We build and install welding stations for shipyards and girder works. Their panels and girders are too long for a fixed robot, so we need a gantry welding robot that travels on the floor beside the work.

1. Volume is 50 stations a year.
2. The work is up to 11 m long and 2 m wide. Its near edge lies 1.5 m from the machine's running line. Seams run along and across it, 0.4 to 0.8 m above the floor, and are welded from above.
3. The far side and both ends of the work stay open for crane and trucks.
4. The machine fits a bay 16 m long. Its top stays under 3.3 m, below the crane. The walkway behind it keeps 2.0 m of headroom.
5. It travels the 11 m in 30 s and crosses the 2 m in 20 s.
6. It carries 6 kg at the tool, with the centre of mass up to 150 mm ahead of the flange and 50 mm off its axis. Our tools fit ISO 9409-1-63-4-M6.
7. It welds MAG with 1.2 mm wire at up to 450 A. Three-phase 380 V, gas and network arrive at one point at floor level.
8. The wire returns to a taught point within 0.5 mm. Work may lie 10 mm out of place, and the machine must find the seam itself.
9. It runs two shifts in spatter and grinding dust, at 5 to 40 °C.
10. It meets ISO 10218-1. Every axis holds still when power fails. The unit that holds the torch must not fall if its fastening works loose.
11. It ships in 20 ft containers, 5.9 m long inside. No lift on site exceeds 1.5 t.

The maker is a general machine and steelwork builder with cutting, forming, welding, machining and assembly. It has regular suppliers of castings, forgings, gears, plastics, electronics, heat treatment and coatings.

# The design

**Reaching over the work from one side**

The torch must cover a strip from 1.5 to 3.5 m from the running line. A portal with two legs would be stiffer, but its second leg and rail would close the far side. An arm standing on a floor carriage would need over 3.5 m of reach and would come at the seams from the side. So one column travels on a floor track and carries a boom out over the work, with a six-axis arm hanging under it.

The arm also has to move across the work. Moving the whole boom through a 2.4 m stroke would push its tail about 3.9 m behind the track's middle. I fix the boom and run the arm on a slide under it. The arm's first axis then covers 1.27 to 3.67 m from the track's middle.

The slide's face is 2,280 mm above the floor. With the forearm level and the torch down, the wire's height is about 2,280 - 400 - 170 - 760 cos J2 - 650 mm. Seams at 0.4 and 0.8 m need J2 at about 30° and 70° back. One arm pose can therefore follow a whole seam while a linear axis moves.

**A boom that must not twist**

Arm and slide are estimated at 320 kg. With the arm stretched along the track, it twists the boom with about 1,000 N m. A rolled HEB 260 has a torsion constant of only 1.24 million mm⁴. Over 3 m it would turn about 0.03 rad in plain torsion, or 60 mm at 2 m from its axis. A closed box of 400 x 260 mm, with 10 mm webs and 12 mm chords, has about 327 million mm⁴ and moves some 0.2 mm.

In bending the box has I = 170 million mm⁴. The arm's axis at full reach stands 3.03 m beyond the column head, so the sag is 3,140 x 3,030³ / (3 x 210,000 x 170 million) = 0.8 mm. Column bending adds about 0.4 mm, before the give of carriage and guides. This change across the stroke repeats, so the motion computer can correct it.

**Keeping the column upright**

The moving mass is about 2,600 kg. With the slide right out, its centre lies some 0.8 m from the track's middle, beyond the anchors at 0.507 m. The track must therefore be held down, and its levelling anchors are bonded into the floor.

The overturning moment is about 20 kN m. Over the 670 mm between the rails it gives a couple of 30 kN. Each of the three blocks on the work side presses down with about 14 kN, and each one behind pulls up with about 6 kN. Plain wheels would lift, so I use size 45 profile rails, whose blocks are rated 77.6 kN. A ballast box across the boom's tail takes 383 kg x 1.25 m x 9.81 = 4.7 kN m off the moment. Its underside is 2,277 mm up, clear of the walkway.

**Twelve metres of travel**

A 63 mm ball screw 13 m long would whirl at about 42 rpm, which is 14 mm/s at a 20 mm lead. A module 3 rack has no such limit. A 30-tooth pinion advances 300 mm a turn; behind a 32:1 gearbox, 500 mm/s needs 3,200 rpm. The 3 kW motor's 9.55 N m gives 5.6 kN after losses, while 1 m/s² needs 2.6 kN plus friction. The slide has a 20-tooth pinion, a 15:1 gearbox and a 1.5 kW motor. That gives 2.1 kN, against 0.32 kN for 1 m/s² plus drag.

The supply chain's bend moves half as far as the carriage and needs the track's first metre. The near buffers therefore stand on an inner stop that meets a dog under the carriage. At 0.5 m/s the carriage holds 325 J, and each pair of buffers takes 380 J. With the motor still pushing at 5.6 kN, the spare 55 J is gone in 10 mm, so larger buffers are needed before release.

**Torque through the arm**

The links are 760 and 1,070 mm, for a reach of 2,013 mm to the wrist centre. These loads use estimated link masses:

- J1 turns about 135 kg m² at full stretch. Its rated 460 N m gives 3.4 rad/s².
- J2 holds about 840 N m at full stretch, against 1,070 rated.
- J3 holds about 250 N m, against 305.
- J4 and J5 see about 16 N m: 6 kg x 9.81 x 0.26 m, plus the wrist. They are rated 68 and 24.
- J6 holds 6 kg x 9.81 x 0.05 m = 3 N m, against 16. The mitre pair can add this to J5, which then carries about 19.

J1 to J3 use cycloidal reducers whose own bearings carry the joints. J4 has a hollow strain wave unit, so the torch cable passes through it. Belts bring J5 and J6 their power from motors in the forearm, and a mitre pair turns J6 round the corner.

**How the pieces are made**

At 50 a year, steelwork is mostly sawn tube and laser-cut plate, welded. Bed sections, column and boom are stress relieved before their seats are milled, because welding would pull finished seats out of line. The track is eight sections, one of 1,050 mm and seven of 1,890, joined by dowels and splice plates. Rails and racks bridge the joints.

Base, turret and upper arm are sand-cast ductile iron. Elbow and forearm are sand-cast A356, as their weight loads J2 and J3. Castings need draft and, except for the base, cores, and their seats are milled. The wrist housing is milled from 6061, and the J4 motor's cover is printed in PA12. Motors, reducers, guides, welder, torch, sensors and drives are bought.

**Cables that bend and twist**

The boom's chain bends at 117 mm. Cable rated for 7.5 diameters may be 15.6 mm thick at most, so the welding lead is two 50 mm² cables of 15 mm and the arm's trunk two of 14 mm. Inside the arm the harness runs along the J1 axis between two clips, with about 500 mm free between them. Turning ±170° twists it ±340° a metre, within the robot cable's ±360°. This relies on the bend in the base twisting evenly too, so it must be tested, and the clips set further apart if it fails. Welding cables and hoses hang outside in a bight.

**Building and servicing it**

Sections are pushed together, levelled, grouted and spliced. Rails, carriage and column follow, then the boom with its guides and the slide. The arm is built up from its turret and bolted under the slide as one; wire feeder and torch follow. Then come the boom's chain, the cabinet and the welder, and last the cables and guards. The X drive lifts out through a window in the carriage, and the Y drive drops out below the slide.

**Check against the brief**

- Work area: met, with 12.1 m and 2.4 m of travel for 11 and 2 m, and the heights above.
- Open sides: met at floor level, missed above it. The boom passes 0.6 m beyond the far edge, 2.3 m up, so it must be driven clear of tall trucks and of the crane's load. The machine can't be released until a safe interlock proves the boom parked at the track end that crane and truck won't use, and holds all axes still, before either is let in; whether the spare 12.1 - 11 = 1.1 m of travel parks boom, arm and scanner clear of the longest work at either end has to be worked out.
- Space: met with the arm folded. Length is about 14.4 m of 16, as the ballast passes the track's far end a little, height 2.95 m of 3.3 and headroom 2.27 m for 2.0. Stretched along the track, the arm sweeps 12.1 + 2 x 2.01 = 16.1 m to its wrist alone, so safe limits must keep it in the bay.
- Travel times: met, at about 23 s of 30 and 14 s of 20.
- Payload and flange: met for holding, on the torques above, and with four M6 on 63 mm; moves at full speed are to be tested.
- Welding and supply: the source is rated 500 A from 380 V, the spool holds 1.2 mm wire, and one box on the track takes mains, gas and network. The buyer must still agree to add compressed air there for the torch cleaner, and two fused mains feeds of 25 and 40 A. Duty at 450 A is to be tested.
- Return within 0.5 mm: missed from 5 to 40 °C, as the steel boom grows 3.67 x 0.012 x 35 = 1.5 mm out to the arm. Temperature sensors and a correction must be added. In steady heat it is to be tested. Mitre backlash alone gives about 0.05 mm at the wire.
- Seam finding: an overview scanner and a torch camera are fitted; to be tested on work 10 mm out of place.
- Dust and heat: blocks have scrapers and central oiling, and the cabinet has a gasket, filter and fan. Two-shift life and cabinet temperature are to be tested.
- Safety: missed until the track gets larger buffers, and J2 and J3 get the stops named below. All eight motors have spring-applied brakes, and the stop circuit is laid out for category 3. Conformity and holding are to be tested. Four lugs reach under the arm's base, with posts 0.5 mm below its screw seats, to catch the arm if those screws loosen; their strength with it at full stretch must be worked out.
- Shipping and lifts: met. The boom with ballast is the largest piece, 5.57 m long of 5.9 and about 1.25 t of 1.5.
- Volume: the processes suit 50 a year.

Some weak spots stay open. With J5 beyond -127° and J6 between 40° and 180°, the seam camera can meet the forearm, so the controller must be set to bar that corner, and to keep the arm off the boom, before release. Of the arm's joints, only J1 has a hard stop. Before release J2 and J3 must get buffered ones just past their ranges, as whoever teaches the arm stands within its reach; they change the castings, and their strength has to be worked out. The model doesn't yet have these stops, the track's larger buffers or the interlock for crane and truck. The leads of both end switches on the track cross deck joints and need a covered duct, which isn't drawn yet. The 6,300 kg design mass is added up from the pieces by rough densities, so the first station must be weighed.

design.py (build123d, millimetres) builds the pieces and their assembly, and ends with product, the parts list, where each made piece names the folder of its shop programs. Its other words: bodies: what moves as one, the first standing still; joins: how the copies of a body hold; joints: a tree, each at 0 in the pose drawn; stops: copies that meet at the end of a range; couples: gears, screws, belts and cables; springs: their two ends; cables: drawn only; order: each copy with the way it comes from, and how far; show: about six seconds of the product at work; stands: false if it is held, hung or bolted down; mounted: what a wall, door or bench holds; yearly: how many are made in a year; spec: the ratings, loads, sizes and flows of such a product; drives: what moves each axis; tools: tool points with their payload. Part 1 of 6:

FILE: design.py
"""Eight-axis cantilever gantry welding robot: floor track, travelling column, boom, and an inverted six-axis arm on a slide."""

import functools
import math
from bisect import bisect
from collections import defaultdict, namedtuple
from contextlib import contextmanager
from itertools import accumulate

from build123d import *


EX, EY, EZ = Vector(1, 0, 0), Vector(0, 1, 0), Vector(0, 0, 1)


def at(origin=(0, 0, 0), z=EZ, x=None):
    """The place whose axes z and x point these ways."""
    return Location(Plane(origin, x_dir=x or (EY if abs(z.X) > 0.99 else EX), z_dir=z))


def grid(xs, ys, zs):
    """A point for each x, y and z; each is one number or several."""
    xs, ys, zs = [v if isinstance(v, (tuple, list)) else (v,) for v in (xs, ys, zs)]
    return [Vector(x, y, z) for x in xs for y in ys for z in zs]


def row(count, pitch, middle=0):
    return [middle + (k - (count - 1) / 2) * pitch for k in range(count)]


def pair(pitch, middle=0):
    return row(2, pitch, middle)


def moved(place, points):
    return [(place * Pos(Vector(p))).position for p in points]


def ring(centre, way, d, count, start=0):
    """A bolt circle about the axis way."""
    return moved(at(centre, way), [Vector(d / 2, 0, 0).rotate(Axis.Z, start + 360 * k / count) for k in range(count)])


# ---------------------------------------------------------------- Sizes

# Metric screws: pitch, clearance hole, head of ISO 4762, its key, counterbore
PITCH = {3: 0.5, 4: 0.7, 5: 0.8, 6: 1, 8: 1.25, 10: 1.5, 12: 1.75, 16: 2, 20: 2.5, 22: 1.5, 40: 1.5, 48: 3}
CLEAR = {3: 3.4, 4: 4.5, 5: 5.5, 6: 6.6, 8: 9, 10: 11, 12: 13.5, 16: 17.5, 20: 22}
LONG_CLEAR = 7.5  # for M6 in long sheets, whose far holes stray more
HEAD = {3: 5.5, 4: 7, 5: 8.5, 6: 10, 8: 13, 10: 16, 12: 18, 16: 24, 20: 30}
HEXAGON_HEAD = {10: 6.4, 16: 10, 20: 12.5}  # ISO 4017: height
SOCKET = {3: 2.5, 4: 3, 5: 4, 6: 5, 8: 6, 10: 8, 12: 10, 16: 14, 20: 17}
SINK = {4: 8.5, 5: 9.5, 6: 11, 10: 18}
THICK_WASHER = {5: (5.3, 15, 2), 8: (8.4, 21, 4), 10: (10.5, 25, 4)}  # DIN 7349
WELD_NUT = {4: (9, 3.5), 6: (11, 5)}  # DIN 929: across flats, height
KEYS = {11: (4, 1.5), 12: (4, 1.5), 14: (5, 2), 19: (6, 2.5), 22: (6, 2.5), 25: (8, 3), 40: (12, 3)}  # DIN 6885: width, height over the shaft
TIGHT, PILOT_PLAY = 0.02, 0.16  # a pressed shaft over its bore; a large reducer's pilot under its bore
SEAL_OVER = 0.3  # ISO 6194: a lip seal's rubber case over its seat
DRAFT, LEAD_IN = 1.5, 0.5
DOWEL, SHOULDER_H = 16, 4  # the dowels of the steelwork, and the milled edge that each rail and rack lies against
# Diamond pins clock what a round dowel or a spigot locates: diameter, length, the pressed shank's length and size over its hole, the head's play in its hole, width of its lands
Diamond = namedtuple("Diamond", "d length shank over play land")
BASE_DIAMOND, J4_DIAMOND, TOOL_DIAMOND = Diamond(12, 26, 16, 0.03, 0.04, 2.5), Diamond(6, 16, 9, 0.02, 0.02, 1), Diamond(6, 14, 7.5, 0.02, 0.02, 1)
DIAPHRAGM_T, RIM_T, PATCH_T, POST_T, BRACKET_T, PENDANT_HOOK_T, CHAIN_SEAT_T = 8, 8, 10, 8, 5, 3, 6  # plates and brackets

# Track; its pieces are drawn about the middle of their bed section, on the floor
SHORT, LONG = 1050, 1890
SECTIONS = [SHORT, *[LONG] * 7]
TRACK_L = sum(SECTIONS)
SECTION_Y = [end - length / 2 for end, length in zip(accumulate(SECTIONS), SECTIONS)]
BEAM, BEAM_WALL, BEAM_X, BEAM_Z = 200, 8, 345, 150
BED_SIDE, BED_INSIDE, BED_TOP = BEAM_X + BEAM / 2, BEAM_X - BEAM / 2, BEAM_Z + BEAM / 2
CROSS_W, CROSS_H, CROSS_WALL, DECK_Z, DECK_T = 80, 160, 4, 231, 3  # a cross beam stands between each pair of feet
FOOT_Y = {SHORT: pair(650), LONG: row(4, 450)}
GUARD_Y = {SHORT: pair(800), LONG: row(3, 820)}
FOOT_L, FOOT_UNDER, FOOT_W, FOOT_T, ANCHOR_OUT = 110, 190, 140, 20, 62  # each foot plate runs on under its beam
FOOT_Z = BED_TOP - BEAM - FOOT_T
GUSSET, GUSSET_T = (100, 105, 10), 8  # out, up, tip; two on each foot, in line with the cross beam's walls
JOINT_T, JOINT_DOWEL = 15, Vector(0, 50, 0)  # the beams' ends are closed and dowelled to each other
COVER_W, COVER_OUT, COVER_H, COVER_FRONT, COVER_TOP, COVER_TAB, COVER_T = 190, 140, 170, 85, 50, 20, 1.5
COVER_SCREWS = grid(COVER_T, pair(COVER_W + COVER_TAB + 4), 110)
GUARD_X, GUARD_TOP, GUARD_STEP, GUARD_LOW, GUARD_LIP, GUARD_T, GUARD_SCREW_Z = 468, 400, 262, 207, 385, 3, 222
TROUGH_X, TROUGH_W, TROUGH_H = 163, 162, 115  # it guides both runs of the chain, one on the other
SPLICE_L, SPLICE_H, SPLICE_T, SPLICE_Z = 160, 130, 12, 135
SPLICE_SCREWS = grid(pair(90), pair(80), SPLICE_T)
HOOK_T, HOOK_Z, STOP_T, BUFFER_X, BUFFER_Z, SWITCH_X = 15, 70, 20, 350, 358, 305
TRACK_BUFFER, SLIDE_BUFFER = (63, 10), (30, 8)  # diameter and length, stud
END_LOW, NOTCH_X, NOTCH_Z = 125, (42, 277), 230
END_SCREWS = grid(410, (150, 235, 377), GUARD_T) + grid(450, 377, GUARD_T)
END_PLATE_SCREWS = END_SCREWS + [Vector(-p.X, p.Y, p.Z) for p in END_SCREWS]
SEAT_X, SEAT_W, SEAT_T = 316, 110, 18
SEAT_TOP = BED_TOP + SEAT_T

# Profile rails with their blocks, to ISO 12090-1
Guide = namedtuple("Guide", "w h pitch screw sink top gap block_w block_l steel_l along across")
GUIDE_45 = Guide(45, 38, 105, 12, 17, 70, 9.5, 86, 139, 97, 60, 60)
GUIDE_35 = Guide(34, 29, 80, 8, 12, 48, 7.5, 100, 112, 80, 62, 82)
RAIL_L, RAIL_X, BLOCK_TAP = 3360, 335, 18
X_RAILS = [1680, *[RAIL_L] * 3, 2520]  # the other side runs backward, so that no joint lies beside another or over one of the bed
# Module 3 helical rack and pinion, 10 mm a tooth; the teeth are drawn straight
RACK_L, RACK_W, RACK_LINE, RACK_PITCH, RACK_HOLE, RACK_SINK = 1680, 29, 26, 10, 10, 9
RACK_SCREW_PITCH, RACK_BACK_X = 210, 288
X_RACKS = [RACK_L // 2, *[RACK_L] * 8]
X_TEETH, Y_TEETH, PINION_W, PINION_HUB = 30, 20, 28, 8
# Each pinion's thrust goes into its shaft's shoulder one way, and into a washer (DIN 440) on a bolt in the shaft's centre thread (DIN 332) the other
ShaftEnd = namedtuple("ShaftEnd", "shoulder bolt length thread washer")
SHAFT_ENDS = {40: ShaftEnd(50, 16, 35, 36, (17.5, 56, 5)), 25: ShaftEnd(35, 10, 20, 22, (11, 34, 3))}
X_PINION_R, Y_PINION_R = [teeth * RACK_PITCH / (2 * math.pi) for teeth in (X_TEETH, Y_TEETH)]
OILER_D, OILER_H = 50, 46  # a felt wheel oils each pinion

# Carriage, column and boom; their pieces are drawn about the boom's middle plane
BOOM_Y = 1760
X_BACK, X_TRAVEL = -190, 12100  # the travel starts where the chain's bend lies just inside the near end plate
# There a dog under the carriage comes up to the inner stop, which is welded to a cross beam's wall
INNER_STOP_AT = Vector(-30, SECTION_Y[1] + FOOT_Y[LONG][1] + CROSS_W / 2 + STOP_T, 328)
INNER_STOP_W, INNER_STOP_ROOT, INNER_BUFFERS, STOP_GAP = 160, 140, grid(pair(90), 0, 0), 110
DOG_T, DOG_H, DOG_SCREWS = 40, 75, grid(row(4, 40), 0, 0)
DOG_AT = Vector(INNER_STOP_AT.X, INNER_STOP_AT.Y + STOP_GAP + DOG_T / 2 - X_BACK - BOOM_Y, 0)
CARRIAGE_W, CARRIAGE_L, CARRIAGE_T, RISER_L, RISER_W, RISER_H = 760, 1000, 30, 160, 80, 37
CARRIAGE_Z = SEAT_TOP + GUIDE_45.top + RISER_H
CARRIAGE_TOP = CARRIAGE_Z + CARRIAGE_T
X_BLOCKS = grid(pair(2 * RAIL_X), row(3, 420), 0)
X_DRIVE = Vector(X_PINION_R + RACK_LINE - RACK_BACK_X, 345, 0)
DRIVE_PLATE, DRIVE_SCREW_X, DRIVE_SPACER_Y, DRIVE_SPACER_W = (150, 240, 20), pair(90), pair(200), 40
DRIVE_SCREWS = grid(DRIVE_SCREW_X, DRIVE_SPACER_Y, 0)
COLUMN_X, COLUMN_W, COLUMN_D, COLUMN_T, COLUMN_TOP = 70, 530, 250, 12, 2320
SOLE_L, SOLE_W, SOLE_T = 740, 460, 25
COLUMN_Z = CARRIAGE_TOP + SOLE_T
COLUMN_H = COLUMN_TOP - COLUMN_Z
SOLE_BOLTS = grid(-320, [*pair(380), *pair(120)], SOLE_T) + grid(row(4, 120), pair(380), SOLE_T)
SOLE_DOWELS = [Vector(-345, 0, 0), Vector(285, 190, 0)]
CABLE_HOLE, COLUMN_PORT = 120, Vector(-90, 330, 0)
RIB_T, FOOT_RIB, HEAD_RIB, BOOM_RIB = 12, (95, 215, 15), (155, 230, 10), (80, 230, 10)  # out, along, tip
HEAD_RIB_X, BOOM_RIB_X = pair(400, COLUMN_X), row(3, 405, 160)
HEAD_LINE = [(0, -905), (95, -905), (305, -470), (305, 0)]  # from the column's top corner
FLANGE_X, FLANGE_L, FLANGE_W, FLANGE_T = 165, 980, 580, 20
FLANGE_BOLTS, FLANGE_DOWELS = grid(row(4, 300), pair(510), 0), grid(pair(860), 0, 0)
BOOM_TAIL, BOOM_TIP, BOOM_W, BOOM_H, WEB_T, CHORD_T, CAP_T = -1035, 4095, 400, 260, 10, 12, 5
BOOM_Z, BOOM_L, BOOM_MID = COLUMN_TOP + 2 * FLANGE_T, BOOM_TIP - BOOM_TAIL, (BOOM_TIP + BOOM_TAIL) / 2
BOOM_TOP = BOOM_Z + BOOM_H
BULKHEAD_X, BOOM_PORT_X = (-190, 330, 640, 1450, 2250, 3150), 190
BALLAST_L, BALLAST_W, BALLAST_H, BALLAST_T, BALLAST_Z = 1400, 430, 445, 10, 2277
WEIGHT = (1300, 330, 25)
STAY_X, STAY_Y, STAY_Z = 440, 400, (2400, 2590)
SKIRT_X, SKIRT_L, SKIRT_OUT, SKIRT_DROP, SKIRT_T = pair(1720, 2380), 1720, 44, 53, 2
SKIRT_SCREW_X, SKIRT_SCREW_Z = row(4, 540), 19
TRAY_X, TRAY_L, TRAY_W, TRAY_H, TRAY_T = pair(1862, 2192), 1862, 390, 70, 2
TRAY_SCREWS = grid(pair(1600), pair(300), TRAY_T)
Y_RAIL_X, Y_RAIL_GAUGE, PAD_W, RACK_PAD_W, PAD_T = 2380, 260, 70, 40, 12
Y_STOP_X, Y_STOP_Y, Y_STOP_W, Y_STOP_H = pair(3370, Y_RAIL_X), -30, 90, 95
LEAD_HOLE, SWITCH_LEADS = 18, [Vector(Y_STOP_X[0] + 6, 50, 0), Vector(Y_STOP_X[1] - 6, -85, 0)]
SLIDE_X, SLIDE_L, SLIDE_T = 1415, 640, 20
SLIDE_Z = BOOM_Z - PAD_T - GUIDE_35.top - SLIDE_T
Y_BLOCKS = grid((1160, 1655), pair(Y_RAIL_GAUGE), 0)
Y_DRIVE = Vector(1220, -20, 0)
Y_RACK_BACK = Y_DRIVE.Y + Y_PINION_R + RACK_LINE
MANIFOLD_AT, MANIFOLD_SCREWS, OIL_HOLE = Vector(1118, 30, 0), grid(0, pair(56), 16), Vector(1160, 30, 0)  # it shares out the slide's oil
ARM_X = 1522
CATCH_X, CATCH_T, CATCH_H, CATCH_SCREW_Y = pair(400, ARM_X), 20, 100, row(3, 60)
# Each catch lug reaches under a corner of the arm's base; its post stands round the base's screw, just clear of the spot face
LUG_T, LUG_SCREWS = 12, grid(CATCH_X[1] - ARM_X, row(3, 24, 164), 0)
LUG_LINE = [(213, 128), (213, 200), (175, 200), (118, 158), (118, 112), (131, 96), (180, 128)]  # from the arm's axis
CATCH_POST_D, CATCH_POST_BORE, CATCH_PLAY = 35, 25, 0.5
HOSE_Y, HOSE_SCREW_Y = -80, pair(30)
MAST_X, MAST_Y, MAST, TUBE_WALL, MAST_TOP, MAST_REACH = 1275, 305, 60, 3, 2790, 400
MAST_SCREWS = grid(pair(100), pair(50), PATCH_T)
SCANNER_X, SCANNER_Z, SCANNER_REACH = 2388, 2565, 540
SCANNER_SCREWS = grid(pair(135), (-150, 0), PATCH_T)

# Cable chains: outer section, link, and for each the bend, the runs and the bend's place
CHAIN_W, CHAIN_H, CHAIN_WALL, LINK, CHAIN_TAB = 150, 48, 5, 62.5, 40
Chain = namedtuple("Chain", "r upper lower")
X_CHAIN, Y_CHAIN = Chain(193, 15 * LINK, 97 * LINK), Chain(117, 22 * LINK, 7 * LINK)
X_BEND, Y_BEND = Vector(TROUGH_X, 295, DECK_Z + DECK_T), Vector(2705, 15, BOOM_TOP + TRAY_T)
CHAIN_SCREW_PITCH, FED_SECTION = 120, 3
X_ANCHOR = grid(pair(CHAIN_SCREW_PITCH, X_BEND.X), X_BEND.Y + X_CHAIN.lower + CHAIN_TAB / 2 - SECTION_Y[FED_SECTION], DECK_Z + DECK_T)
Y_ANCHOR = grid(Y_BEND.X - Y_CHAIN.lower - CHAIN_TAB / 2, pair(CHAIN_SCREW_PITCH, Y_BEND.Y), 0)
SUPPLY_AT, FEED_WINDOW = Vector(-55, 720, DECK_Z + DECK_T), (240, 34, 10)  # the box stands on the deck, beside a window in the trough
GLIDE_L, GLIDE_W, GLIDE_SCREW_Y = LONG - 10, 30, row(3, 700)  # past the chain's fixed end its upper run slides on these bars
GLIDE_Y, GLIDE_SECTIONS = -120, (4, 5, 6)
TOW_AT, TOW_W, TOW_T = Vector(185, -480, 0), 200, 6
TOW_H = X_BEND.Z + 2 * X_CHAIN.r - CARRIAGE_TOP
TOW_SCREWS = grid(pair(140), 75, TOW_T)
RELIEF_AT, RELIEF_SCREWS = Vector(25, -480, 0), grid(pair(60), 45, TOW_T)
PUMP_AT, PUMP_SCREWS = Vector(315, 325, 0), grid(0, pair(150), 6)
POST_AT, POST, POST_H, POST_TILT, POST_SCREWS = Vector(335, -410, 0), 50, 260, 22, grid(0, pair(110), POST_T)

# Shelves and cabinet; the cabinet's pieces are drawn about the middle of its footprint
SHELF_Z, SHELF_T, SHELF_X, SHELF_W, SHELF_D, SHELF_RIB_X = 930, 10, 80, 510, 550, pair(400, COLUMN_X)
REAR_Z, REAR_T, REAR_D, REAR_H = 910, 6, 410, 100
WELDER_AT, WELDER_SCREWS = Vector(-110, 215, REAR_T), grid(pair(220), pair(350), 4)
COOLER_AT, COOLER_SCREWS = Vector(140, 215, REAR_T), grid(pair(110), pair(350), 4)
SPOOL_X, SPOOL_Z, SPOOL_D, SPOOL_W = 285, 1318, 220, 100
# The spool's hub, for ISO 544 spools to 103 wide: bore 50.5, drive pin 44.5 from the axis. Its brake is set by the nut on the spring
HUB_D, HUB_PIN, HUB_FACE, HUB_FLOOR, HUB_THREAD, HUB_END = 50, Vector(44.5, 0, 0), 15, 85, 48, 134
SPINDLE_D, SPINDLE_L, SPINDLE_COLLAR, SPINDLE_THREAD, BRAKE_T = 20, 104, 8, 26, 2
SPOOL_SPRING = {"wire": 2, "outer": 25, "active_coils": 4, "free_length": 50, "fitted_length": 26}  # 80 N, for a pull of about 12 N on the wire
ASSIST_SCREWS, ASSIST_L = grid(pair(84), 0, 5), 130  # a second drive at the spool pushes the wire into its long conduit
COLUMN_CLAMP, SLIDE_CLAMP = Vector(120, 1150, 0), Vector(1110, -130, 0)  # the wire conduit is held at these
CABINET_AT = Vector(61, -435, SHELF_Z + SHELF_T)
CABINET_W, CABINET_D, CABINET_H, CABINET_T, LID_T, PLINTH_H, PLINTH_W, PLINTH_WALL, DOOR_D = 540, 420, 800, 2, 3, 60, 40, 6, 22
DOOR_Y = -CABINET_D / 2 - DOOR_D - 1
# A lip round the cabinet's mouth presses a third of the way into the door's foam gasket
RIM_W, SILL_H, GASKET_W, GASKET_T = 23, 20, 14, 6
LIP_Y = DOOR_Y + CABINET_T + GASKET_T * 2 / 3
MOUTH_W, MOUTH_H, MOUTH_Z = CABINET_W - 2 * RIM_W, CABINET_H - PLINTH_H - 2 * (LID_T + SILL_H), (CABINET_H + PLINTH_H) / 2
CABINET_SCREWS = grid(pair(300), pair(CABINET_D - PLINTH_W), 0)
ENTRY_AT, ENTRY_D = Vector(-110, -80, 0), 120  # cable entry in floor and shelf
INLET_AT = Vector(-CABINET_W / 2, 50, 170)  # air inlet
PANEL_HOLE = 22.5  # IEC 60947-5-1, for 22 mm devices
LOCKS, LAMP_AT, ISOLATOR_AT = grid(-216, DOOR_Y, (230, 640)), Vector(119, DOOR_Y, 745), Vector(206, DOOR_Y, 745)
HOOK_AT, HINGE_Z, HINGE_SCREWS = Vector(-60, DOOR_Y, 540), row(3, 270, 430), grid(pair(22), 0, 6)
HINGE_Y, HINGE_PIN, DOOR_OPEN, CAM_Z = -CABINET_D / 2 + 2, 7, 120, -DOOR_D - 1 - CABINET_T
GLANDS, SOCKET_AT = grid(CABINET_W / 2, (-149, -56), 233), Vector(CABINET_W / 2, -102, 163)
SOCKET_SCREWS = grid(0, pair(70), 5)
TOWER_AT, FAN_AT, FAN_SCREWS = Vector(240, -180, CABINET_H), Vector(-61, -15, CABINET_H), ring((0, 0, 4), EZ, 216, 4, 45)
EYES = grid(pair(480), 150, CABINET_H)
PANEL_Y, PANEL_W, PANEL_H, PANEL_T, PANEL_Z = 183, 460, 700, 4, 430
Module = namedtuple("Module", "w h d places")
LARGE_DRIVE = Module(90, 170, 190, grid(row(4, 105), PANEL_Y, 655))
SMALL_DRIVE = Module(50, 160, 170, grid(row(4, 58, -100), PANEL_Y, 430))
COMPUTER = Module(70, 160, 150, grid(60, PANEL_Y, 430))
SUPPLY = Module(55, 125, 125, grid(135, PANEL_Y, 430))
RESISTOR = Module(30, 160, 60, grid(195, PANEL_Y, 430))
FILTER = Module(55, 140, 85, grid(-192, PANEL_Y, 210))
SWITCHGEAR_X = row(3, 50, -85)
CONTACTOR = Module(45, 85, 95, grid(SWITCHGEAR_X, PANEL_Y, 275))
BREAKER, SMALL_BREAKER, CONTROLLER = [Module(45, 97, d, grid(x, PANEL_Y, 152)) for x, d in zip(SWITCHGEAR_X, (97, 97, 120))]
PANEL_EARTHS, DOOR_EARTH = [at(p, -EY) for p in grid(row(3, 45, 105), PANEL_Y, 120)], at((200, DOOR_Y + CABINET_T, 120), EY)
BOARD_AT, BOARD_L, BOARD_W, BOARD_T, BOARD_LIFT = Vector(120, PANEL_Y, 235), 200, 150, 1.6, 10
BOARD_SCREWS, ISOLATOR_L = grid(row(4, 56), pair(90), 0), 95
BOARD_ROWS = {64: {"Computer": -80, "Oil pump": -40, "Tower lamp": -15, "Door lamp": 35, "Fan": 75},
              26: {"Contactor 1": -84, "Contactor 2": -62, "Contactor 3": -40, "Welder": -15, "Brakes": 35, "24 V in": 80},
              -26: {"Controller outputs": -70, "Controller inputs": -5},
              -64: {"Crash sensor": -88, "Pendant": -40, "Cell": 20, "End switch 1": 66, "End switch 2": 86}}
BOARD_TERMINALS = {name: Vector(x, y, 0) for y, sockets in BOARD_ROWS.items() for name, x in sockets.items()}

# Servo motors with brake and absolute encoder; they are drawn with the flange on z = 0 and the shaft up
Servo = namedtuple("Servo", "frame spigot pcd screw flange shaft reach stator brake encoder watts torque kg")
SERVO_3000 = Servo(130, 110, 145, 8, 12, 22, 45, 105, 32, 28, 3000, 9.55, 10.5)
SERVO_1500 = Servo(110, 95, 130, 8, 12, 19, 32, 105, 40, 30, 1500, 4.8, 6.5)
SERVO_1000 = Servo(80, 70, 90, 6, 9, 19, 35, 90, 32, 28, 1000, 3.2, 3.4)
SERVO_400 = Servo(60, 50, 70, 5, 7, 14, 29, 70, 28, 22, 400, 1.27, 1.6)
SERVO_200 = Servo(60, 50, 70, 4, 6, 11, 17, 48, 26, 20, 200, 0.64, 1.1)
SIDE_SOCKET = Vector(0, 42, -12)  # from the brake's back; the 1.5 kW motors plug in at the side, as the arm's shoulder swings under the Y motor's end
# Planetary gearboxes with a square flange; the motor stands at 45 degrees to it, so that a key reaches the flange's screws
Gearbox = namedtuple("Gearbox", "d length spigot flange flange_t pcd hole shaft reach teeth sun servo ratio torque radial kg")
X_GEARBOX = Gearbox(140, 175, 130, 142, 15, 165, 11, 40, 55, X_TEETH, 32, SERVO_3000, 32, 600, 15, 17)
X_DROP = CARRIAGE_Z - SEAT_TOP - 2 - X_GEARBOX.reach  # its flange hangs close over the rack
Y_GEARBOX = Gearbox(90, 130, 70, 120, 10, 135, 11, 25, BOOM_Z - PAD_T - SLIDE_Z - 2, Y_TEETH, 28, SERVO_1500, 15, 160, 6, 5)
# Two-stage cycloidal reducers; the flange seats on z = 0 and the output looks up
Cycloid = namedtuple("Cycloid", "d flange spigot nose nose_h out out_h pcd count screw out_pcd out_count out_screw bore offset motor_z sleeve servo ratio torque kg")
J1_GEAR = Cycloid(250, 26, 210, 200, 52, 170, 62, 232, 12, 10, 130, 9, 12, 55, 90, 42, 28, SERVO_1500, 120, 980, 19)
J2_GEAR = Cycloid(240, 20, 200, 184, 38, 160, 50, 222, 16, 8, 124, 12, 10, 36, 0, 40, 34, SERVO_3000, 141, 1078, 15)
J3_GEAR = Cycloid(174, 16, 140, 134, 32, 116, 42, 158, 12, 6, 88, 9, 8, 30, 0, 38, 28, SERVO_1000, 121, 412, 6.5)
# Pipes keep the cables off the turning gears, and the grease in: seat, size over it (pressed) or under it (bonded), bore, length, and the lip seal's seat and width
Pipe = namedtuple("Pipe", "d over bore length seal width")
J1_PIPE, J4_PIPE, J6_PIPE = Pipe(J1_GEAR.bore, -0.1, 51, 98, 72, 8), Pipe(42, 0.04, 39.2, 137, 62, 7), Pipe(28, -0.06, 25, 46, 35, 4)
BUSH_GRIP, BUSH_LIP = 6, 4
GEAR_ROOM = 23  # depth of the pocket that takes a reducer's first stage

SHOULDER_OUT, SHOULDER_UP, UPPER_ARM, ELBOW_UP, FOREARM, WRIST = 170, 400, 760, 170, 1070, 105
J1_NOW, J2_NOW, J3_NOW, J5_NOW = -2, -66, 66, -90
SHOULDER = Vector(SHOULDER_OUT, 0, SHOULDER_UP)
BASE_W, BASE_FLANGE, BASE_H, BASE_D, BASE_DECK, BASE_PAD, BASE_HOLLOW = 335, 22, 148, 316, 66, 168, 272
BASE_BOLTS, BASE_DOWELS = grid(pair(280), pair(280), BASE_FLANGE), grid(100, pair(290), 0)
BASE_PORT = Vector(-BASE_PAD, 0, 38)
# A pin in the turret's front meets a buffered post in the base's back at 172.5 degrees either way
J1_STOP_R, J1_STOP_D, J1_STOP_H, J1_PIN_IN = 137, 20, 29, 26
J1_STOP = Vector(-J1_STOP_R, 0, BASE_H - J1_STOP_H)
TURRET_Z, SHOULDER_R, SHOULDER_FACE, ELBOW_R, ELBOW_FACE = 150, 123, 62, 89, 56
# Rows of a lofted body: along, from and to across, from and to in the pull, fullness, parting
TURRET_ROWS = [(148, -160, 160, -160, 160, 2, 0), (186, -158, 170, -154, 154, 2.1, 0), (236, -120, 192, -124, 122, 2.4, 0), (286, -50, 216, -84, 80, 3, 0), (330, 10, 230, -48, 46, 3, 0)]
TURRET_ROOM = [(198, -170, 152, -132, 132, 2.2, 0), (230, -150, 168, -110, 108, 2.4, 0), (264, -130, 176, -82, 80, 2.8, 0), (298, -110, 100, -50, 48, 3, 0), (322, -90, 62, -34, 34, 3, 0)]
TURRET_NAPE = 30  # a flat behind the shoulder, clear of the harness
TURRET_BACK = [(-220, 195), (-70, 195), (TURRET_NAPE, 318), (TURRET_NAPE, 370), (-220, 370)]
# The harness twists freely along the J1 axis, from a clip in the base to one on the shoulder's back; a small one takes J3 to J6 on their way back
Clip = namedtuple("Clip", "d screw run arc")  # rubber-lined P-clips, DIN 3016: bundle, from its axis to the screw, the liner's straight and its arc
HARNESS_CLIP, SMALL_CLIP = Clip(20, 19.5, 8, 298), Clip(15, 17, 7, 292)
CLIP_W, CLIP_T, CLIP_LEGS, CLIP_LINER, CLIP_GRIP, CLIP_WASHER = 15, 1, 2.2, 1.8, 1, (6.4, 12, 1.6)
SHORT_POST, LONG_POST, POST_STUD, POST_THREAD, POST_SEAT = 15, 80, 10, 12, 15  # the clips' standoffs
BASE_CLIP_X, SHOULDER_CLIP_Z, NAPE_POST = -112, 487, Vector(TURRET_NAPE + 1, -48, 342)
HARNESS_BEND, CABLE_WAY = 75, 80
TURRET_LUGS = [(Vector(80, 0, 215), EY, 160, 50), (Vector(70, 0, 190), -EY, 178, 44), (Vector(88, 0, 245), -EY, 134, 44)]  # root, way, length, width
UPPER_PARTING, HUB_1, HUB_2 = 140, (108, 84, 150), (85, 74, 156)  # hubs: radius, inner and outer face
UPPER_ROWS = [(0, -98, 98, 118, 148, 4, 140), (90, -92, 92, 112, 180, 4, 140), (200, -68, 68, 116, 194, 4, 140), (380, -56, 56, 122, 192, 4, 140), (560, -55, 55, 122, 184, 4, 140), (680, -68, 68, 112, 172, 4, 140), (760, -76, 76, 104, 154, 4, 140)]
UPPER_ROOM = [(55, -40, 40, 138, 158, 3, 148), (115, -64, 64, 132, 174, 4, 148), (200, -59, 59, 124, 186, 4, 148), (380, -47, 47, 130, 184, 4, 148), (560, -46, 46, 130, 176, 4, 148), (660, -48, 48, 124, 165, 4, 144), (725, -30, 30, 124, 152, 3, 138)]
ARM_CLAMPS, CLAMP_EYE = [Vector(230, 0, 192), Vector(560, 0, 182)], 46  # they carry the dress pack
HUB_1_FLOOR, HUB_2_FLOOR, HUB_RELIEF = 132, 114, 56
J4_BACK, J4_SEAT, J4_OUT, J4_R, J4_PLATE_T, J4_PIPE_SEAT = 110, 185, 215, 90, 10, 8
J4_MODULE, J4_TEETH, J4_PINION_TEETH, J4_FACE, J4_HUB, J4_WHEEL_L, J4_INPUT = 1.5, 56, 36, 14, 70, 21, 48
J4_OFFSET = J4_MODULE * (J4_TEETH + J4_PINION_TEETH) / 2
# The pinion slides onto its motor's keyed shaft, 14 h6; a screw in the shaft's centre thread clamps the lip of its bore to the shaft's end
J4_PINION_W, J4_LIP_BORE, J4_LIP_T, J4_SHAFT_PLAY, J4_END_SCREW, J4_END_THREAD, J4_PINION_ROOM = J4_FACE + 2, 11, 2, 0.02, 5, 10, 29
J4_BOX_OUT, J4_BOX_H, J4_BOX_L = 108, 84, 150
J4_PLATE_SCREWS = [Vector(53, 0, 0), *grid(0, pair(106), 0), *grid(-100, pair(68), 0)]
J4_COVER_SCREWS, FEEDER_FOOT_SCREWS = grid(-25, pair(68), 0), grid(32, pair(44), 0)
J4_DOWELS, J4_PORT_Y = grid(38, pair(76), 0), pair(76)
FEEDER_SCREWS, FEEDER_STUD = grid(50, (-20, 25), (-240, -110)), Vector(28, -20, -290)
DISC_D, DISC_T, DISC_WEB = 176, 20, 17
ROOT = J4_OUT + DISC_T
ROOT_SCREWS, ROOT_DOWELS = grid(ROOT + 18, pair(106), pair(106)), grid(ROOT, 0, pair(140))
FOREARM_LINE = [(ROOT - 3, 86), (258, 86), (380, 56), (610, 54)]  # along, radius
FOREARM_BORE = [(ROOT - 3, 58), (300, 54), (380, 48), (610, 46)]
FORK_R, FORK_FACE, FORK_GAP, FORK_DEPTH, FORK_SEAT, MOUTH_X = 43, 58, 80, 205, 48, 676  # the torch cable swings through the fork's gap
FORK_LINE = [(678, 116), (595, 57), (595, -57), (660, -57), (705, 0), (880, 0)]
FORK_ROOM = [(603, -48), (655, -48), (700, 8), *[(FOREARM - FORK_DEPTH - 8, z) for z in (8, 75)], (680, 107), (603, 52)]
BELT_COVER_LINE, BELT_COVER_T, BELT_COVER_EDGE = [(678, 114.5), (655, 1.5), (880, 1.5)], 21, 8
BELT_SLOPE, J5_BELT, J6_BELT, BELT_W, PULLEY_TEETH, BELT_PITCH = 10.5, 270, 339, 9, 30, 3  # HTD 3M; centre distances
PULLEY_D = PULLEY_TEETH * BELT_PITCH / math.pi - 0.76
BELT_WAY = Vector(-1, 0, 0).rotate(Axis.Y, BELT_SLOPE)
BELT_COVER_SCREWS = [(58, 27), (58, -25), (190, 27), (205, -24), (372, -52)]  # from the wrist: along the belt, toward the belly
MOTOR_PLATE, MOTOR_PLATE_SCREWS = (96, 62, 4), grid(pair(82), pair(44), 4)
PLUG_X, PLUG_Z, PLUG_L, PLUG_H, PLUG_SCREW = 650, 12, 44, 15, Vector(-6, 0, 0)  # the wrist motors' plugs lie in reach of the forearm's mouth
HOUSING_R, HOUSING_W, EAR_T, HOUSING_TOP, CAP_Z, CAP_GAP = 41, 76, 8, -36, 86, 0.1  # the cap bears on the bearing's outer ring, just clear of the housing
# The housing's back is open between its ears, so the torch cable enters the J6 pipe ahead of the J5 axis and needs little length as the wrist bends
MITRE_FLOOR, THROAT_Z, THROAT_WALL, SEAL_SHOULDER, KEY_HOLE = 19.5, 15, 4, 1, 5
J5_BEARING, J6_BEARING, J6_PITCH = (45, 58, 7), (40, 65, 10), 52
J6_NOSE, J6_NECK, J6_LAND, J6_SEAL, J6_PIPE_END, LOCK_NUT = 35, 38, 45, (60, 7), 60, (58, 9)
J6_BEARING_Z, HOUSING_END = CAP_Z - J6_BEARING[2], CAP_Z - CAP_GAP
WRIST_CAP_T, WRIST_CAP_SCREWS = 10, grid(pair(68), pair(62), 0)
# Tool flange ISO 9409-1-63-4-M6: centring recess 40 H7, pin 6 H7
TOOL_FLANGE_D, TOOL_FLANGE_T, TOOL_PCD, TOOL_PILOT, TOOL_PILOT_DEPTH = 80, 8, 63, 40, 6
TOOL_SCREWS, TOOL_PIN = ring((0, 0, 0), EZ, TOOL_PCD, 4, 45), Vector(TOOL_PCD / 2, 0, 0)
MITRE_TEETH, MITRE_R, MITRE_FACE, MITRE_BACK, MITRE_HUB = 36, 27, 9, 29.5, 39.5  # module 1.5
MITRE_BACKLASH = 0.03  # a lapped pair, set by the shim
GEAR_LOCK, GEAR_LOCK_HOLE = Vector(23, 0, 35), 4.1  # a screw in the mitre gear's hub reaches into the shaft's wall
MOUNT_H, TORCH_L, TORCH_BEND, TORCH_TIP = 36, 400, 22, 100
TORCH_SHANK, TORCH_COLLAR, TORCH_CLAMP_SCREW, MOUNT_SOCKET = 22, 30, Vector(-16.5, 6, 17), Vector(0, 54, 7)
CAMERA_SCREWS, CAMERA_FOOT_SCREWS = grid(60, (16, 50), (100, 136)), grid(40, (22, 44), 0)


# ---------------------------------------------------------------- Features

def block(x, y, z, mode=Mode.ADD):
    """A box over the spans x, y and z."""
    with Locations((sum(x) / 2, sum(y) / 2, sum(z) / 2)):
        Box(abs(x[1] - x[0]), abs(y[1] - y[0]), abs(z[1] - z[0]), mode=mode)


def bosses(points, way, d, height, mode=Mode.ADD):
    """Cylinders that rise from the points."""
    with Locations(*[at(p, way) for p in points]):
        Cylinder(d / 2, height, align=(Align.CENTER, Align.CENTER, Align.MIN), mode=mode)


def holes(points, way, d, depth):
    """Holes into a face that looks that way."""
    bosses(points, -way, d, depth, Mode.SUBTRACT)


def dowel_holes(points, way, d, depth):
    """Blind, with the drill's point."""
    holes(points, way, d, depth)
    with Locations(*[at(p - way * depth, -way) for p in points]):
        Cone(d / 2 - 0.1, 0, 0.29 * d, align=(Align.CENTER, Align.CENTER, Align.MIN), mode=Mode.SUBTRACT)


def disc(d, z0, z1, mode=Mode.ADD):
    bosses([(0, 0, z0)], EZ, d, z1 - z0, mode)


def bore(d, z0, z1):
    disc(d, z0, z1, Mode.SUBTRACT)


def lifted(points, z):
    return [Vector(p.X, p.Y, z) for p in points]


def shifted(points, by):
    return [p + Vector(by) for p in points]


def outline(points, radius=0):
    """A polygon, its corners rounded."""
    area = sum(a[0] * b[1] - b[0] * a[1] for a, b in zip(points, [*points[1:], points[0]]))
    with BuildSketch() as shape:
        Polygon(*(points if area > 0 else points[::-1]), align=None)
        if radius:
            fillet(shape.vertices(), radius)
    return shape.sketch


def oblong(w, h, radius=0, centre=(0, 0)):
    x, y = tuple(centre)[:2]
    return outline([(x - w / 2, y - h / 2), (x + w / 2, y - h / 2), (x + w / 2, y + h / 2), (x - w / 2, y + h / 2)], radius)


def teardrop(centre, r, line, radius=0):
    """A circle, and a chain of points that leaves it and comes back to it on tangents, anticlockwise."""
    centre = Vector(centre)
    ends = [Vector(p) - centre for p in (line[0], line[-1])]
    first, last = [centre + (v.normalized() * r).rotate(Axis.Z, side * math.degrees(math.acos(r / v.length))) for v, side in zip(ends, (-1, 1))]
    with BuildSketch() as shape:
        with BuildLine():
            if radius:
                FilletPolyline(first, *line, last, radius=radius)
            else:
                Polyline(first, *line, last)
            ThreePointArc(last, centre - (ends[0].normalized() + ends[1].normalized()).normalized() * r, first)
        make_face()
    return shape.sketch


def plate(shape, t, drilled=(), windows=()):
    """A flat plate on z = 0; drilled lists (points, diameter)."""
    with BuildPart() as part:
        with BuildSketch():
            add(shape)
            for window in windows:
                add(window, mode=Mode.SUBTRACT)
        extrude(amount=t)
        for points, d in drilled:
            holes(lifted(points, t), EZ, d, t)
    return part.part


def bend_radius(t):
    return t if t < 5 else 1.5 * t


def folded(line, t):
    """The section of a sheet that lies left of the line and is bent at its corners."""
    face = [Vector(p) for p in line]
    left = [EZ.cross(b - a).normalized() for a, b in zip(face, face[1:])]
    back = [p + (u + v) * (t / (1 + u.dot(v))) for p, u, v in zip(face, [left[0], *left], [*left, left[-1]])]
    with BuildSketch() as shape:
        Polygon(*face, *back[::-1], align=None)
        for k in range(1, len(face) - 1):
            inner, outer = (back[k], face[k]) if left[k - 1].cross(left[k]).Z > 0 else (face[k], back[k])
            fillet(shape.vertices().sort_by_distance(inner)[0], bend_radius(t))
            fillet(shape.vertices().sort_by_distance(outer)[0], bend_radius(t) + t)
    return shape.sketch


def channel(w, h, t, centre=(0, 0)):
    x, y = centre
    return folded([(x - w / 2, y + h), (x - w / 2, y), (x + w / 2, y), (x + w / 2, y + h)], t)


def hollow_section(w, h, wall):
    """EN 10219 tube."""
    with BuildSketch() as shape:
        RectangleRounded(w, h, 2 * wall)
        RectangleRounded(w - 2 * wall, h - 2 * wall, wall, mode=Mode.SUBTRACT)
    return shape.sketch


def turned(profile, mode=Mode.ADD):
    """A revolve about z of points (diameter, z)."""
    revolve(Plane.XZ * outline([(d / 2, z) for d, z in profile]), Axis.Z, mode=mode)


def keyed_shaft(d, z0, z1, key_from, fit=TIGHT):
    width, over = KEYS[d]
    turned([(0, z0), (d + fit, z0), (d + fit, z1 - 0.5), (d - 1, z1), (0, z1)])
    block((0, d / 2 + over), pair(width), (key_from, z1 - 1))


def keyway(d, z0, z1):
    width, over = KEYS[d]
    block((0, d / 2 + over + 0.3), pair(width), (z0, z1), Mode.SUBTRACT)


def keyed_bore(d, z0, z1):
    bore(d, z0, z1)
    keyway(d, z0, z1)


def gear_outline(module, teeth, backlash=0.1, depth=None):
    """Involute teeth of 20 degrees, the first on +x; depth is the normal module of a helical gear."""
    pitch, depth = module * teeth / 2, depth or module
    base, root, tip = pitch * math.cos(math.radians(20)), pitch - 1.25 * depth, pitch + depth
    involute = lambda r: math.tan(math.acos(min(base / r, 1))) - math.acos(min(base / r, 1))
    half = lambda r: math.degrees((math.pi * module / 2 - backlash) / (2 * pitch) + involute(pitch) - involute(r))
    point = lambda r, k, side: Vector(r, 0).rotate(Axis.Z, 360 * k / teeth + side * half(r))
    with BuildSketch() as shape:
        with BuildLine():
            for k in range(teeth):
                ThreePointArc(point(root, k, -1), point(pitch, k, -1), point(tip, k, -1))
                Line(point(tip, k, -1), point(tip, k, 1))
                ThreePointArc(point(tip, k, 1), point(pitch, k, 1), point(root, k, 1))
                Line(point(root, k, 1), point(root, k + 1, -1))
        make_face()
    return shape.sketch


def section(x, y0, y1, z0, z1, n, mid):
    """The outline across X at x: y0 to y1 wide at the parting mid, z0 to z1 high, with draft. n: 2 an ellipse, 6 nearly square."""
    y, half, edges = (y0 + y1) / 2, (y1 - y0) / 2, []
    for high in (z1 - mid, z0 - mid):
        lean = math.tan(math.radians(2 * DRAFT)) * abs(high)
        turns = [k * math.pi / 400 for k in range(401)]
        rise = [abs(math.sin(t)) ** (2 / n) if 0 < k < 400 else 0 for k, t in enumerate(turns)]
        fine = [(x, y + (half - lean * r) * math.copysign(abs(math.cos(t)) ** (2 / n), math.cos(t)), mid + high * r) for t, r in zip(turns, rise)]
        run = [0, *accumulate(math.dist(a, b) for a, b in zip(fine, fine[1:]))]
        spots = [(bisect(run, s := run[-1] * k / 12) - 1, s) for k in range(1, 12)]
        between = [Vector(fine[i]) + (Vector(fine[i + 1]) - Vector(fine[i])) * ((s - run[i]) / (run[i + 1] - run[i])) for i, s in spots]
        ways = [Vector(0, -lean, way * high).normalized() * (run[-1] / 12) for way in (1, -1)]
        edges.append(Edge.make_spline([Vector(fine[0]), *between, Vector(fine[-1])], ways, parameters=list(range(13)), scale=False))
    return Wire(edges)

def even(rows, count=12):
    """Rows at even steps, on curves that pass through the given ones and never overshoot them."""
    steps = [b[0] - a[0] for a, b in zip(rows, rows[1:])]
    rates = [[(v - u) / h for u, v in zip(a, b)] for a, b, h in zip(rows, rows[1:], steps)]
    slopes = [rates[0], *([2 * p * q / (p + q) if p * q > 0 else 0 for p, q in zip(a, b)] for a, b in zip(rates, rates[1:])), rates[-1]]
    out = []
    for i in range(count):
        s, k = i * sum(steps) / (count - 1), 0
        while k < len(steps) - 1 and s > steps[k]:
            s, k = s - steps[k], k + 1
        t, h = s / steps[k], steps[k]
        out.append([(1 + 2 * t) * (1 - t) ** 2 * a + t * (1 - t) ** 2 * h * p + t * t * (3 - 2 * t) * b + t * t * (t - 1) * h * q for a, b, p, q in zip(rows[k], rows[k + 1], slopes[k], slopes[k + 1])])
    return out


def lofted(rows, plane=Plane.XY):
    return Solid.make_loft([plane * section(*r) for r in even(rows)])


def slab(shape, left, right, edge=(0, 0)):
    """A side view (x, z), drafted both ways from y = 0 to y = left and y = -right, with these edge radii."""
    with BuildPart() as part:
        extrude(Plane.XZ * shape, -left, taper=DRAFT)
        extrude(Plane.XZ * shape, right, taper=DRAFT)
        for end, radius in zip((-1, 0), edge):
            if radius:
                fillet(part.faces().sort_by(Axis.Y)[end].edges(), radius)
    return part.part


def cone(root, way, d, height, draft=DRAFT, edge=0):
    """A drafted boss, d at its root, its far edge rounded."""
    with BuildPart() as part:
        with Locations(at(root, way)):
            Cone(d / 2, d / 2 - height * math.tan(math.radians(draft)), height, align=(Align.CENTER, Align.CENTER, Align.MIN))
        if edge:
            fillet(part.faces().sort_by(Axis(root, way))[-1].edges(), edge)
    return part.part


def lug(root, way, w, h, height, radius=6):
    """A drafted square boss."""
    with BuildPart() as part:
        extrude(Plane(at(root, way)) * oblong(w, h, radius + height * math.tan(math.radians(DRAFT))), height, taper=DRAFT)
        fillet(part.faces().sort_by(Axis(root, way))[-1].edges(), radius / 2)
    return part.part


# A machined seat: all is cut away that stands above its floor, within a diameter or within (length, width, corner radius); a fit is H7, with a lead-in
Seat = namedtuple("Seat", "floor way size height along fit", defaults=(None, False))


def machine(seats):
    for seat in seats:
        if isinstance(seat.size, tuple):
            extrude(Plane(at(seat.floor, seat.way, seat.along)) * oblong(*seat.size), seat.height, mode=Mode.SUBTRACT)
        else:
            bosses([seat.floor], seat.way, seat.size, seat.height, Mode.SUBTRACT)
        if seat.fit:
            with Locations(at(Vector(seat.floor) + seat.way * (seat.height - LEAD_IN / 2), seat.way)):
                Cone(seat.size / 2, seat.size / 2 + LEAD_IN, LEAD_IN, mode=Mode.SUBTRACT)


# A grease port: a passage, tapped at its mouth for a plug. Each gear room has an inlet and an outlet
Port = namedtuple("Port", "mouth way length thread", defaults=(11,))
PORT_D, PORT_CORE = 8, 6.8


def grease_ports(ports):
    for port in ports:
        holes([port.mouth + port.way * 2], port.way, PORT_D, port.thread + 2)
        holes([port.mouth], port.way, PORT_CORE, port.length)


def motor_screws(servo, z=0):
    return ring((0, 0, z), EZ, servo.pcd, 4, 45)


def case_screws(gear, z=0):
    return ring((0, 0, z), EZ, gear.pcd, gear.count, 180 / gear.count)


def output_screws(gear, z):
    return ring((0, 0, z), EZ, gear.out_pcd, gear.out_count)


def motor_place(gear):
    return Pos(-gear.offset, 0, -gear.motor_z)


# ---------------------------------------------------------------- Standard parts

def hexagon(across, z):
    with BuildSketch(Plane.XY.offset(z)) as shape:
        RegularPolygon(across / 2, 6, major_radius=False)
    return shape.sketch


def make_cap_screw(size, length):
    """ISO 4762."""
    with BuildPart() as part:
        disc(size, -length, 0)
        disc(HEAD[size], 0, size)
        extrude(hexagon(SOCKET[size], size), -0.55 * size, mode=Mode.SUBTRACT)
    return part.part


def make_hexagon_bolt(size, length):
    """ISO 4017."""
    with BuildPart() as part:
        disc(size, -length, 0)
        extrude(hexagon(HEAD[size], 0), HEXAGON_HEAD[size])
    return part.part


def make_nut(size, across, height):
    with BuildPart() as part:
        extrude(hexagon(across, 0), height)
        bore(size, 0, height)
    return part.part


def make_self_locking_nut():
    """ISO 7040, M10."""
    with BuildPart() as part:
        extrude(hexagon(16, 0), 8.4)
        disc(15, 8.4, 11.4)
        bore(10, 0, 11.4)
    return part.part


def make_dowel(d, length):
    """ISO 2338."""
    with BuildPart() as part:
        disc(d, 0, length)
        chamfer(part.edges().filter_by(GeomType.CIRCLE), d / 10)
    return part.part


def make_diamond_pin(pin):
    """The shank lies under z = 0; the head is relieved along x, the line to the round fit, and bears on two lands across it."""
    seat, head, top, edge = pin.d + pin.over, pin.d - pin.play, pin.length - pin.shank, pin.d / 10
    land_y = math.sqrt(head ** 2 - pin.land ** 2) / 2
    relief = [(pin.d, -land_y), (pin.land / 2, -land_y), (pin.d / 3, 0), (pin.land / 2, land_y), (pin.d, land_y)]
    with BuildPart() as part:
        turned([(0, -pin.shank), (seat - 2 * edge, -pin.shank), (seat, edge - pin.shank), (seat, 0), (head, 0), (head, top - edge), (head - 2 * edge, top), (0, top)])
        for side in (-1, 1):
            extrude(outline([(side * x, y) for x, y in relief]), top, mode=Mode.SUBTRACT)
    return part.part


def make_ring(inner, outer, width):
    """A washer, a lip seal, a pipe or a lamp's lens; lips are left off"""
    with BuildPart() as part:
        disc(outer, 0, width)
        bore(inner, 0, width)
    return part.part


def make_bearing_ring(size, outer):
    """The balls or rollers are drawn as a ridge on the inner ring"""
    inside, outside, width = size
    pitch, ridge = (inside + outside) // 2, width / 4
    back, track = (outside, pitch + 0.5) if outer else (inside, pitch)
    with BuildPart() as part:
        turned([(back, 0), (track, 0), (track, width / 2 - ridge), (track + 2 * ridge, width / 2), (track, width / 2 + ridge), (track, width), (back, width)])
    return part.part


def make_lock_nut():
    """DIN 981, KM 8; the narrow face, on z = 0, bears on the inner ring."""
    d, width = LOCK_NUT
    with BuildPart() as part:
        turned([(J6_BEARING[0], 0), (50, 0), (d, 2.3), (d, width), (J6_BEARING[0], width)])
        with PolarLocations(d / 2, 4):
            Box(5, 6, 2 * width, mode=Mode.SUBTRACT)
    return part.part


def make_o_ring(gear):
    with BuildPart() as part:
        Torus((gear.spigot - 1.2) / 2, 1)
    return part.part


def make_hose_clamp():
    """A lined ring on a stud; its eye lies along x."""
    with BuildPart() as part:
        disc(6, -6, 0)
        extrude(hexagon(14, 0), CLAMP_EYE - 24)
        bosses([(-10, 0, CLAMP_EYE)], EX, 54, 20)
        holes([(10, 0, CLAMP_EYE)], EX, 44, 20)
    return part.part


def make_grommet(d, t, cables=()):
    """For a hole of diameter d in a wall t: open, or closed round the cables (place, diameter), which it grips."""
    with BuildPart() as part:
        turned([(0, -2), (d + 8, -2), (d + 8, 0), (d, 0), (d, t), (d + 8, t), (d + 8, t + 2), (0, t + 2)])
        for p, way in cables or [(Vector(), d - 6)]:
            holes(lifted([p], t + 2), EZ, way, t + 4)
    return part.part


def make_standoff(size, across, length, stud, thread):
    with BuildPart() as part:
        extrude(hexagon(across, 0), length)
        disc(size, -stud, 0)
        bore(size, length - thread, length)
    return part.part


def clip_eye(clip):
    """The bundle's axis, which lies along y, from the foot of the clip's screw."""
    return Vector(-clip.screw, 0, clip.d / 2 + CLIP_LINER + CLIP_T)


def make_clip_band(clip):
    eye, upper, bend = clip_eye(clip), CLIP_LEGS - CLIP_T / 2, 2 * CLIP_T
    r = eye.Z - CLIP_T / 2
    fall = math.degrees(math.asin((eye.Z - upper - bend) / (r + bend)))
    knee = eye.X + (r + bend) * math.cos(math.radians(fall))
    with BuildPart() as part:
        with BuildLine(Plane.XZ) as path:
            Line((CLIP_W / 2, CLIP_T / 2), (eye.X, CLIP_T / 2))
            CenterArc((eye.X, eye.Z), r, -90, -270 - fall)
            CenterArc((knee, upper + bend), bend, 180 - fall, 90 + fall)
            Line((knee, upper), (CLIP_W / 2, upper))
        with BuildSketch(Plane((CLIP_W / 2, 0, CLIP_T / 2), x_dir=EY, z_dir=-EX)):
            Rectangle(CLIP_W, CLIP_T)
        sweep(path=path.line)
        bore(CLIP_WASHER[0], 0, CLIP_LEGS)
        fillet(part.edges().filter_by(Axis.Z).group_by(Axis.X)[-1], 0.4 * CLIP_W)
    return part.part


def make_clip_liner(clip):
    """A channel that grips the band's edges; its lips are pressed flat under the lower leg."""
    eye, rim, lip = clip_eye(clip), 1.2, 0.8
    with BuildPart() as part:
        with BuildSketch(Plane.YZ.offset(eye.X)) as shape:
            add(oblong(CLIP_W + 2 * rim, CLIP_T + CLIP_LINER + lip, 0, (0, (CLIP_T + CLIP_LINER - lip) / 2)))
            add(oblong(CLIP_W + 0.1, CLIP_T + 0.1, 0, (0, CLIP_T / 2)), mode=Mode.SUBTRACT)
            add(oblong(CLIP_W - 4, 2 * lip, 0, (0, -lip)), mode=Mode.SUBTRACT)
        extrude(amount=clip.run)
        revolve(shape.sketch, Axis(eye, EY), clip.arc)
        split(bisect_by=Plane.XY)
    return part.part


def make_anchor():
    """Levelling plate, stud and thin lower nut."""
    with BuildPart() as part:
        extrude(oblong(130, 150, 6), 12)
        disc(20, 12, FOOT_Z + FOOT_T + 30)
        extrude(hexagon(30, FOOT_Z), -10)
    return part.part


def make_buffer(d, stud):
    with BuildPart() as part:
        turned([(0, -1.5 * stud), (stud, -1.5 * stud), (stud, 0), (d, 0), (d, d - 5), (d - 6, d), (0, d)])
    return part.part


def make_stop_post():
    with BuildPart() as part:
        disc(16, -22, 0)
        disc(J1_STOP_D, 0, J1_STOP_H)
        extrude(hexagon(8, J1_STOP_H), -8, mode=Mode.SUBTRACT)
    return part.part


SWITCH_SCREWS = grid(0, pair(26), 12)


def make_limit_switch():
    with BuildPart() as part:
        extrude(oblong(20, 38, 3), 12)
        disc(14, 12, 20)
        holes(SWITCH_SCREWS, EZ, CLEAR[4], 12)
    return part.part


# ---------------------------------------------------------------- Guides, racks and cable chains

def rail_section(guide, play=0):
    w, waist, h = guide.w / 2 + play, 0.37 * guide.w + play, guide.h
    half = [(w, 0), (w, 0.45 * h), (waist, 0.58 * h), (waist, 0.68 * h), (w, 0.8 * h), (w, 0.95 * h + play), (w - 0.05 * h, h + play)]
    return Plane.YZ * outline([*half, *[(-y, z) for y, z in half[::-1]]])


def rail_screws(guide, length, z):
    return grid(row(round(length / guide.pitch), guide.pitch), 0, z)


def block_screws(guide, z):
    return grid(pair(guide.along), pair(guide.across), z)


def make_rail(guide, length=RAIL_L):
    with BuildPart() as part:
        extrude(rail_section(guide), length / 2, both=True)
        with Locations(*rail_screws(guide, length, guide.h)):
            CounterBoreHole(CLEAR[guide.screw] / 2, HEAD[guide.screw] / 2 + 1, guide.sink)
    return part.part


def make_guide_block(guide):
    with BuildPart() as part:
        block(pair(guide.steel_l), pair(guide.block_w), (guide.top - BLOCK_TAP - 2, guide.top))
        block(pair(guide.steel_l), pair(min(2 * guide.w, guide.block_w)), (guide.gap, guide.top))
        block(pair(guide.block_l), pair(1.85 * guide.w), (guide.gap, guide.top - 4))  # end caps with scrapers
        extrude(rail_section(guide, 0.05), guide.block_l, both=True, mode=Mode.SUBTRACT)
        holes(block_screws(guide, guide.top), EZ, 10, BLOCK_TAP)
    return part.part


def rack_screws(length, y, z):
    return grid(row(round(length / RACK_SCREW_PITCH), RACK_SCREW_PITCH), y, z)


def make_rack(length=RACK_L):
    """Along x, its back on y = 0 and its teeth toward +y; each end lies in a gap."""
    flank = [(h, RACK_PITCH / 4 - 0.05 - h * math.tan(math.radians(20))) for h in (-3.75, 3)]
    tooth = [(w, h) for h, w in flank] + [(-w, h) for h, w in flank[::-1]]
    teeth = [(x + u, RACK_LINE + h) for x in row(length // RACK_PITCH, RACK_PITCH)[::-1] for u, h in tooth]
    root = teeth[0][1]
    with BuildPart() as part:
        extrude(outline([(-length / 2, 0), (length / 2, 0), (length / 2, root), *teeth, (-length / 2, root)]), RACK_W)
        with Locations(*rack_screws(length, RACK_HOLE, RACK_W)):
            CounterBoreHole(CLEAR[8] / 2, 7, RACK_SINK)
    return part.part


def make_rack_pinion(box):
    with BuildPart() as part:
        extrude(gear_outline(RACK_PITCH / math.pi, box.teeth, 0.15, 3), -PINION_W)
        disc(box.shaft + 20, -PINION_W - PINION_HUB, -PINION_W)
        keyed_bore(box.shaft, -PINION_W - PINION_HUB, 0)
    return part.part


def make_pinion_oiler():
    """A felt wheel on a hollow stud; its teeth and its turning are left off"""
    with BuildPart() as part:
        disc(8, -12, 0)
        extrude(hexagon(17, 0), 8)
        disc(OILER_D, 8, OILER_H)
    return part.part


def make_glide_bar():
    """Its ends are ramps, and its slots let it grow with heat."""
    with BuildPart() as part:
        half = [(GLIDE_L / 2, 0), (GLIDE_L / 2, CHAIN_H - 5), (GLIDE_L / 2 - 30, CHAIN_H)]
        extrude(Plane.YZ * outline([*half, *[(-y, z) for y, z in half[::-1]]]), GLIDE_W / 2, both=True)
        for y in GLIDE_SCREW_Y:
            extrude(oblong(CLEAR[5], 14, 2.5, (0, y)), CHAIN_WALL, mode=Mode.SUBTRACT)
        holes(grid(0, GLIDE_SCREW_Y, CHAIN_H), EZ, 18, CHAIN_H - CHAIN_WALL)
    return part.part


def chain_links(joints):
    """The gaps between the links' lids, and the pivots on both cheeks."""
    with Locations(*joints), Locations(*grid(0, 0, pair(CHAIN_H))):
        Box(8, CHAIN_W, 6, mode=Mode.SUBTRACT)
    for side in (-1, 1):
        holes([j.position + EY * side * CHAIN_W / 2 for j in joints], EY * side, 26, 2)


def chain_end(x, z):
    block((x - 5, x + CHAIN_TAB), pair(CHAIN_W), (z, z + CHAIN_WALL))
    holes(chain_screws(x, z), EZ, CLEAR[6], CHAIN_WALL)


def chain_screws(x, z):
    return grid(x + CHAIN_TAB / 2, pair(CHAIN_SCREW_PITCH), z + CHAIN_WALL)


def make_lower_run(chain):
    """The part of a cable chain that lies still: from under the bend's centre along +x."""
    with BuildPart() as part:
        block((0, chain.lower), pair(CHAIN_W), (0, CHAIN_H))
        block((0, chain.lower), pair(CHAIN_W - 20), (CHAIN_WALL, CHAIN_H - CHAIN_WALL), Mode.SUBTRACT)
        chain_links([Pos(k * LINK, 0, CHAIN_H / 2) for k in range(1, round(chain.lower / LINK))])
        chain_end(chain.lower, 0)
    return part.part


def chain_band(chain, depth):
    with BuildSketch() as band:
        with Locations((0, chain.r + CHAIN_H / 2)):
            Circle(chain.r + depth / 2)
            Circle(chain.r - depth / 2, mode=Mode.SUBTRACT)
        add(oblong(600, 600, 0, (-300, CHAIN_H + 301)), mode=Mode.INTERSECT)
        add(oblong(chain.upper, depth, 0, (chain.upper / 2, 2 * chain.r + CHAIN_H / 2)))
    return Plane.XZ * band.sketch


def make_upper_run(chain):
    centre = Pos(0, 0, chain.r + CHAIN_H / 2)
    step = math.degrees(LINK / chain.r)
    with BuildPart() as part:
        extrude(chain_band(chain, CHAIN_H), CHAIN_W / 2, both=True)
        extrude(chain_band(chain, CHAIN_H - 2 * CHAIN_WALL), CHAIN_W / 2 - 10, both=True, mode=Mode.SUBTRACT)
        chain_links([centre * Pos(k * LINK, 0, chain.r) for k in range(round(chain.upper / LINK))] + [centre * Rot(0, -k * step, 0) * Pos(0, 0, chain.r) for k in range(1, int(135 / step) + 1)])
        chain_end(chain.upper, 2 * chain.r)
    return part.part


# ---------------------------------------------------------------- Motors and reducers

def servo_section(servo, z, relief):
    with BuildSketch() as shape:
        Rectangle(servo.frame, servo.frame)
        Circle(servo.pcd / 2 + servo.screw + 0.5, mode=Mode.INTERSECT)
        with Locations(*motor_screws(servo)):
            Circle(relief / 2, mode=Mode.SUBTRACT)
    return Plane.XY.offset(z) * shape.sketch


def make_servo_stator(servo):
    with BuildPart() as part:
        extrude(servo_section(servo, 0, CLEAR[servo.screw]), -servo.flange)
        extrude(servo_section(servo, -servo.flange, 3 * servo.screw), servo.flange - servo.stator)
        turned([(0, 0), (servo.spigot - 0.04, 0), (servo.spigot - 0.04, 2.5), (servo.spigot - 1, 3), (0, 3)])
        bore(servo.frame / 2 + 1, 8 - servo.stator, -10)
        bore(servo.shaft + 0.1, -servo.stator, 3)
    return part.part


def make_servo_rotor(servo):
    with BuildPart() as part:
        keyed_shaft(servo.shaft, -servo.stator - servo.brake - 6, servo.reach, servo.reach / 2, -J4_SHAFT_PLAY if servo is SERVO_400 else TIGHT)
        disc(servo.frame / 2, 8.2 - servo.stator, -10.2)
        if servo is SERVO_400:
            holes([EZ * servo.reach], EZ, J4_END_SCREW, J4_END_THREAD + 3 * PITCH[J4_END_SCREW])
    return part.part


def make_servo_brake(servo):
    with BuildPart() as part:
        extrude(servo_section(servo, -servo.stator, 3 * servo.screw), -servo.brake)
        disc(1.06 * servo.frame, -servo.stator - servo.brake, -servo.stator, Mode.INTERSECT)
        bore(servo.shaft + 1, -servo.stator - servo.brake, -servo.stator)
    return part.part
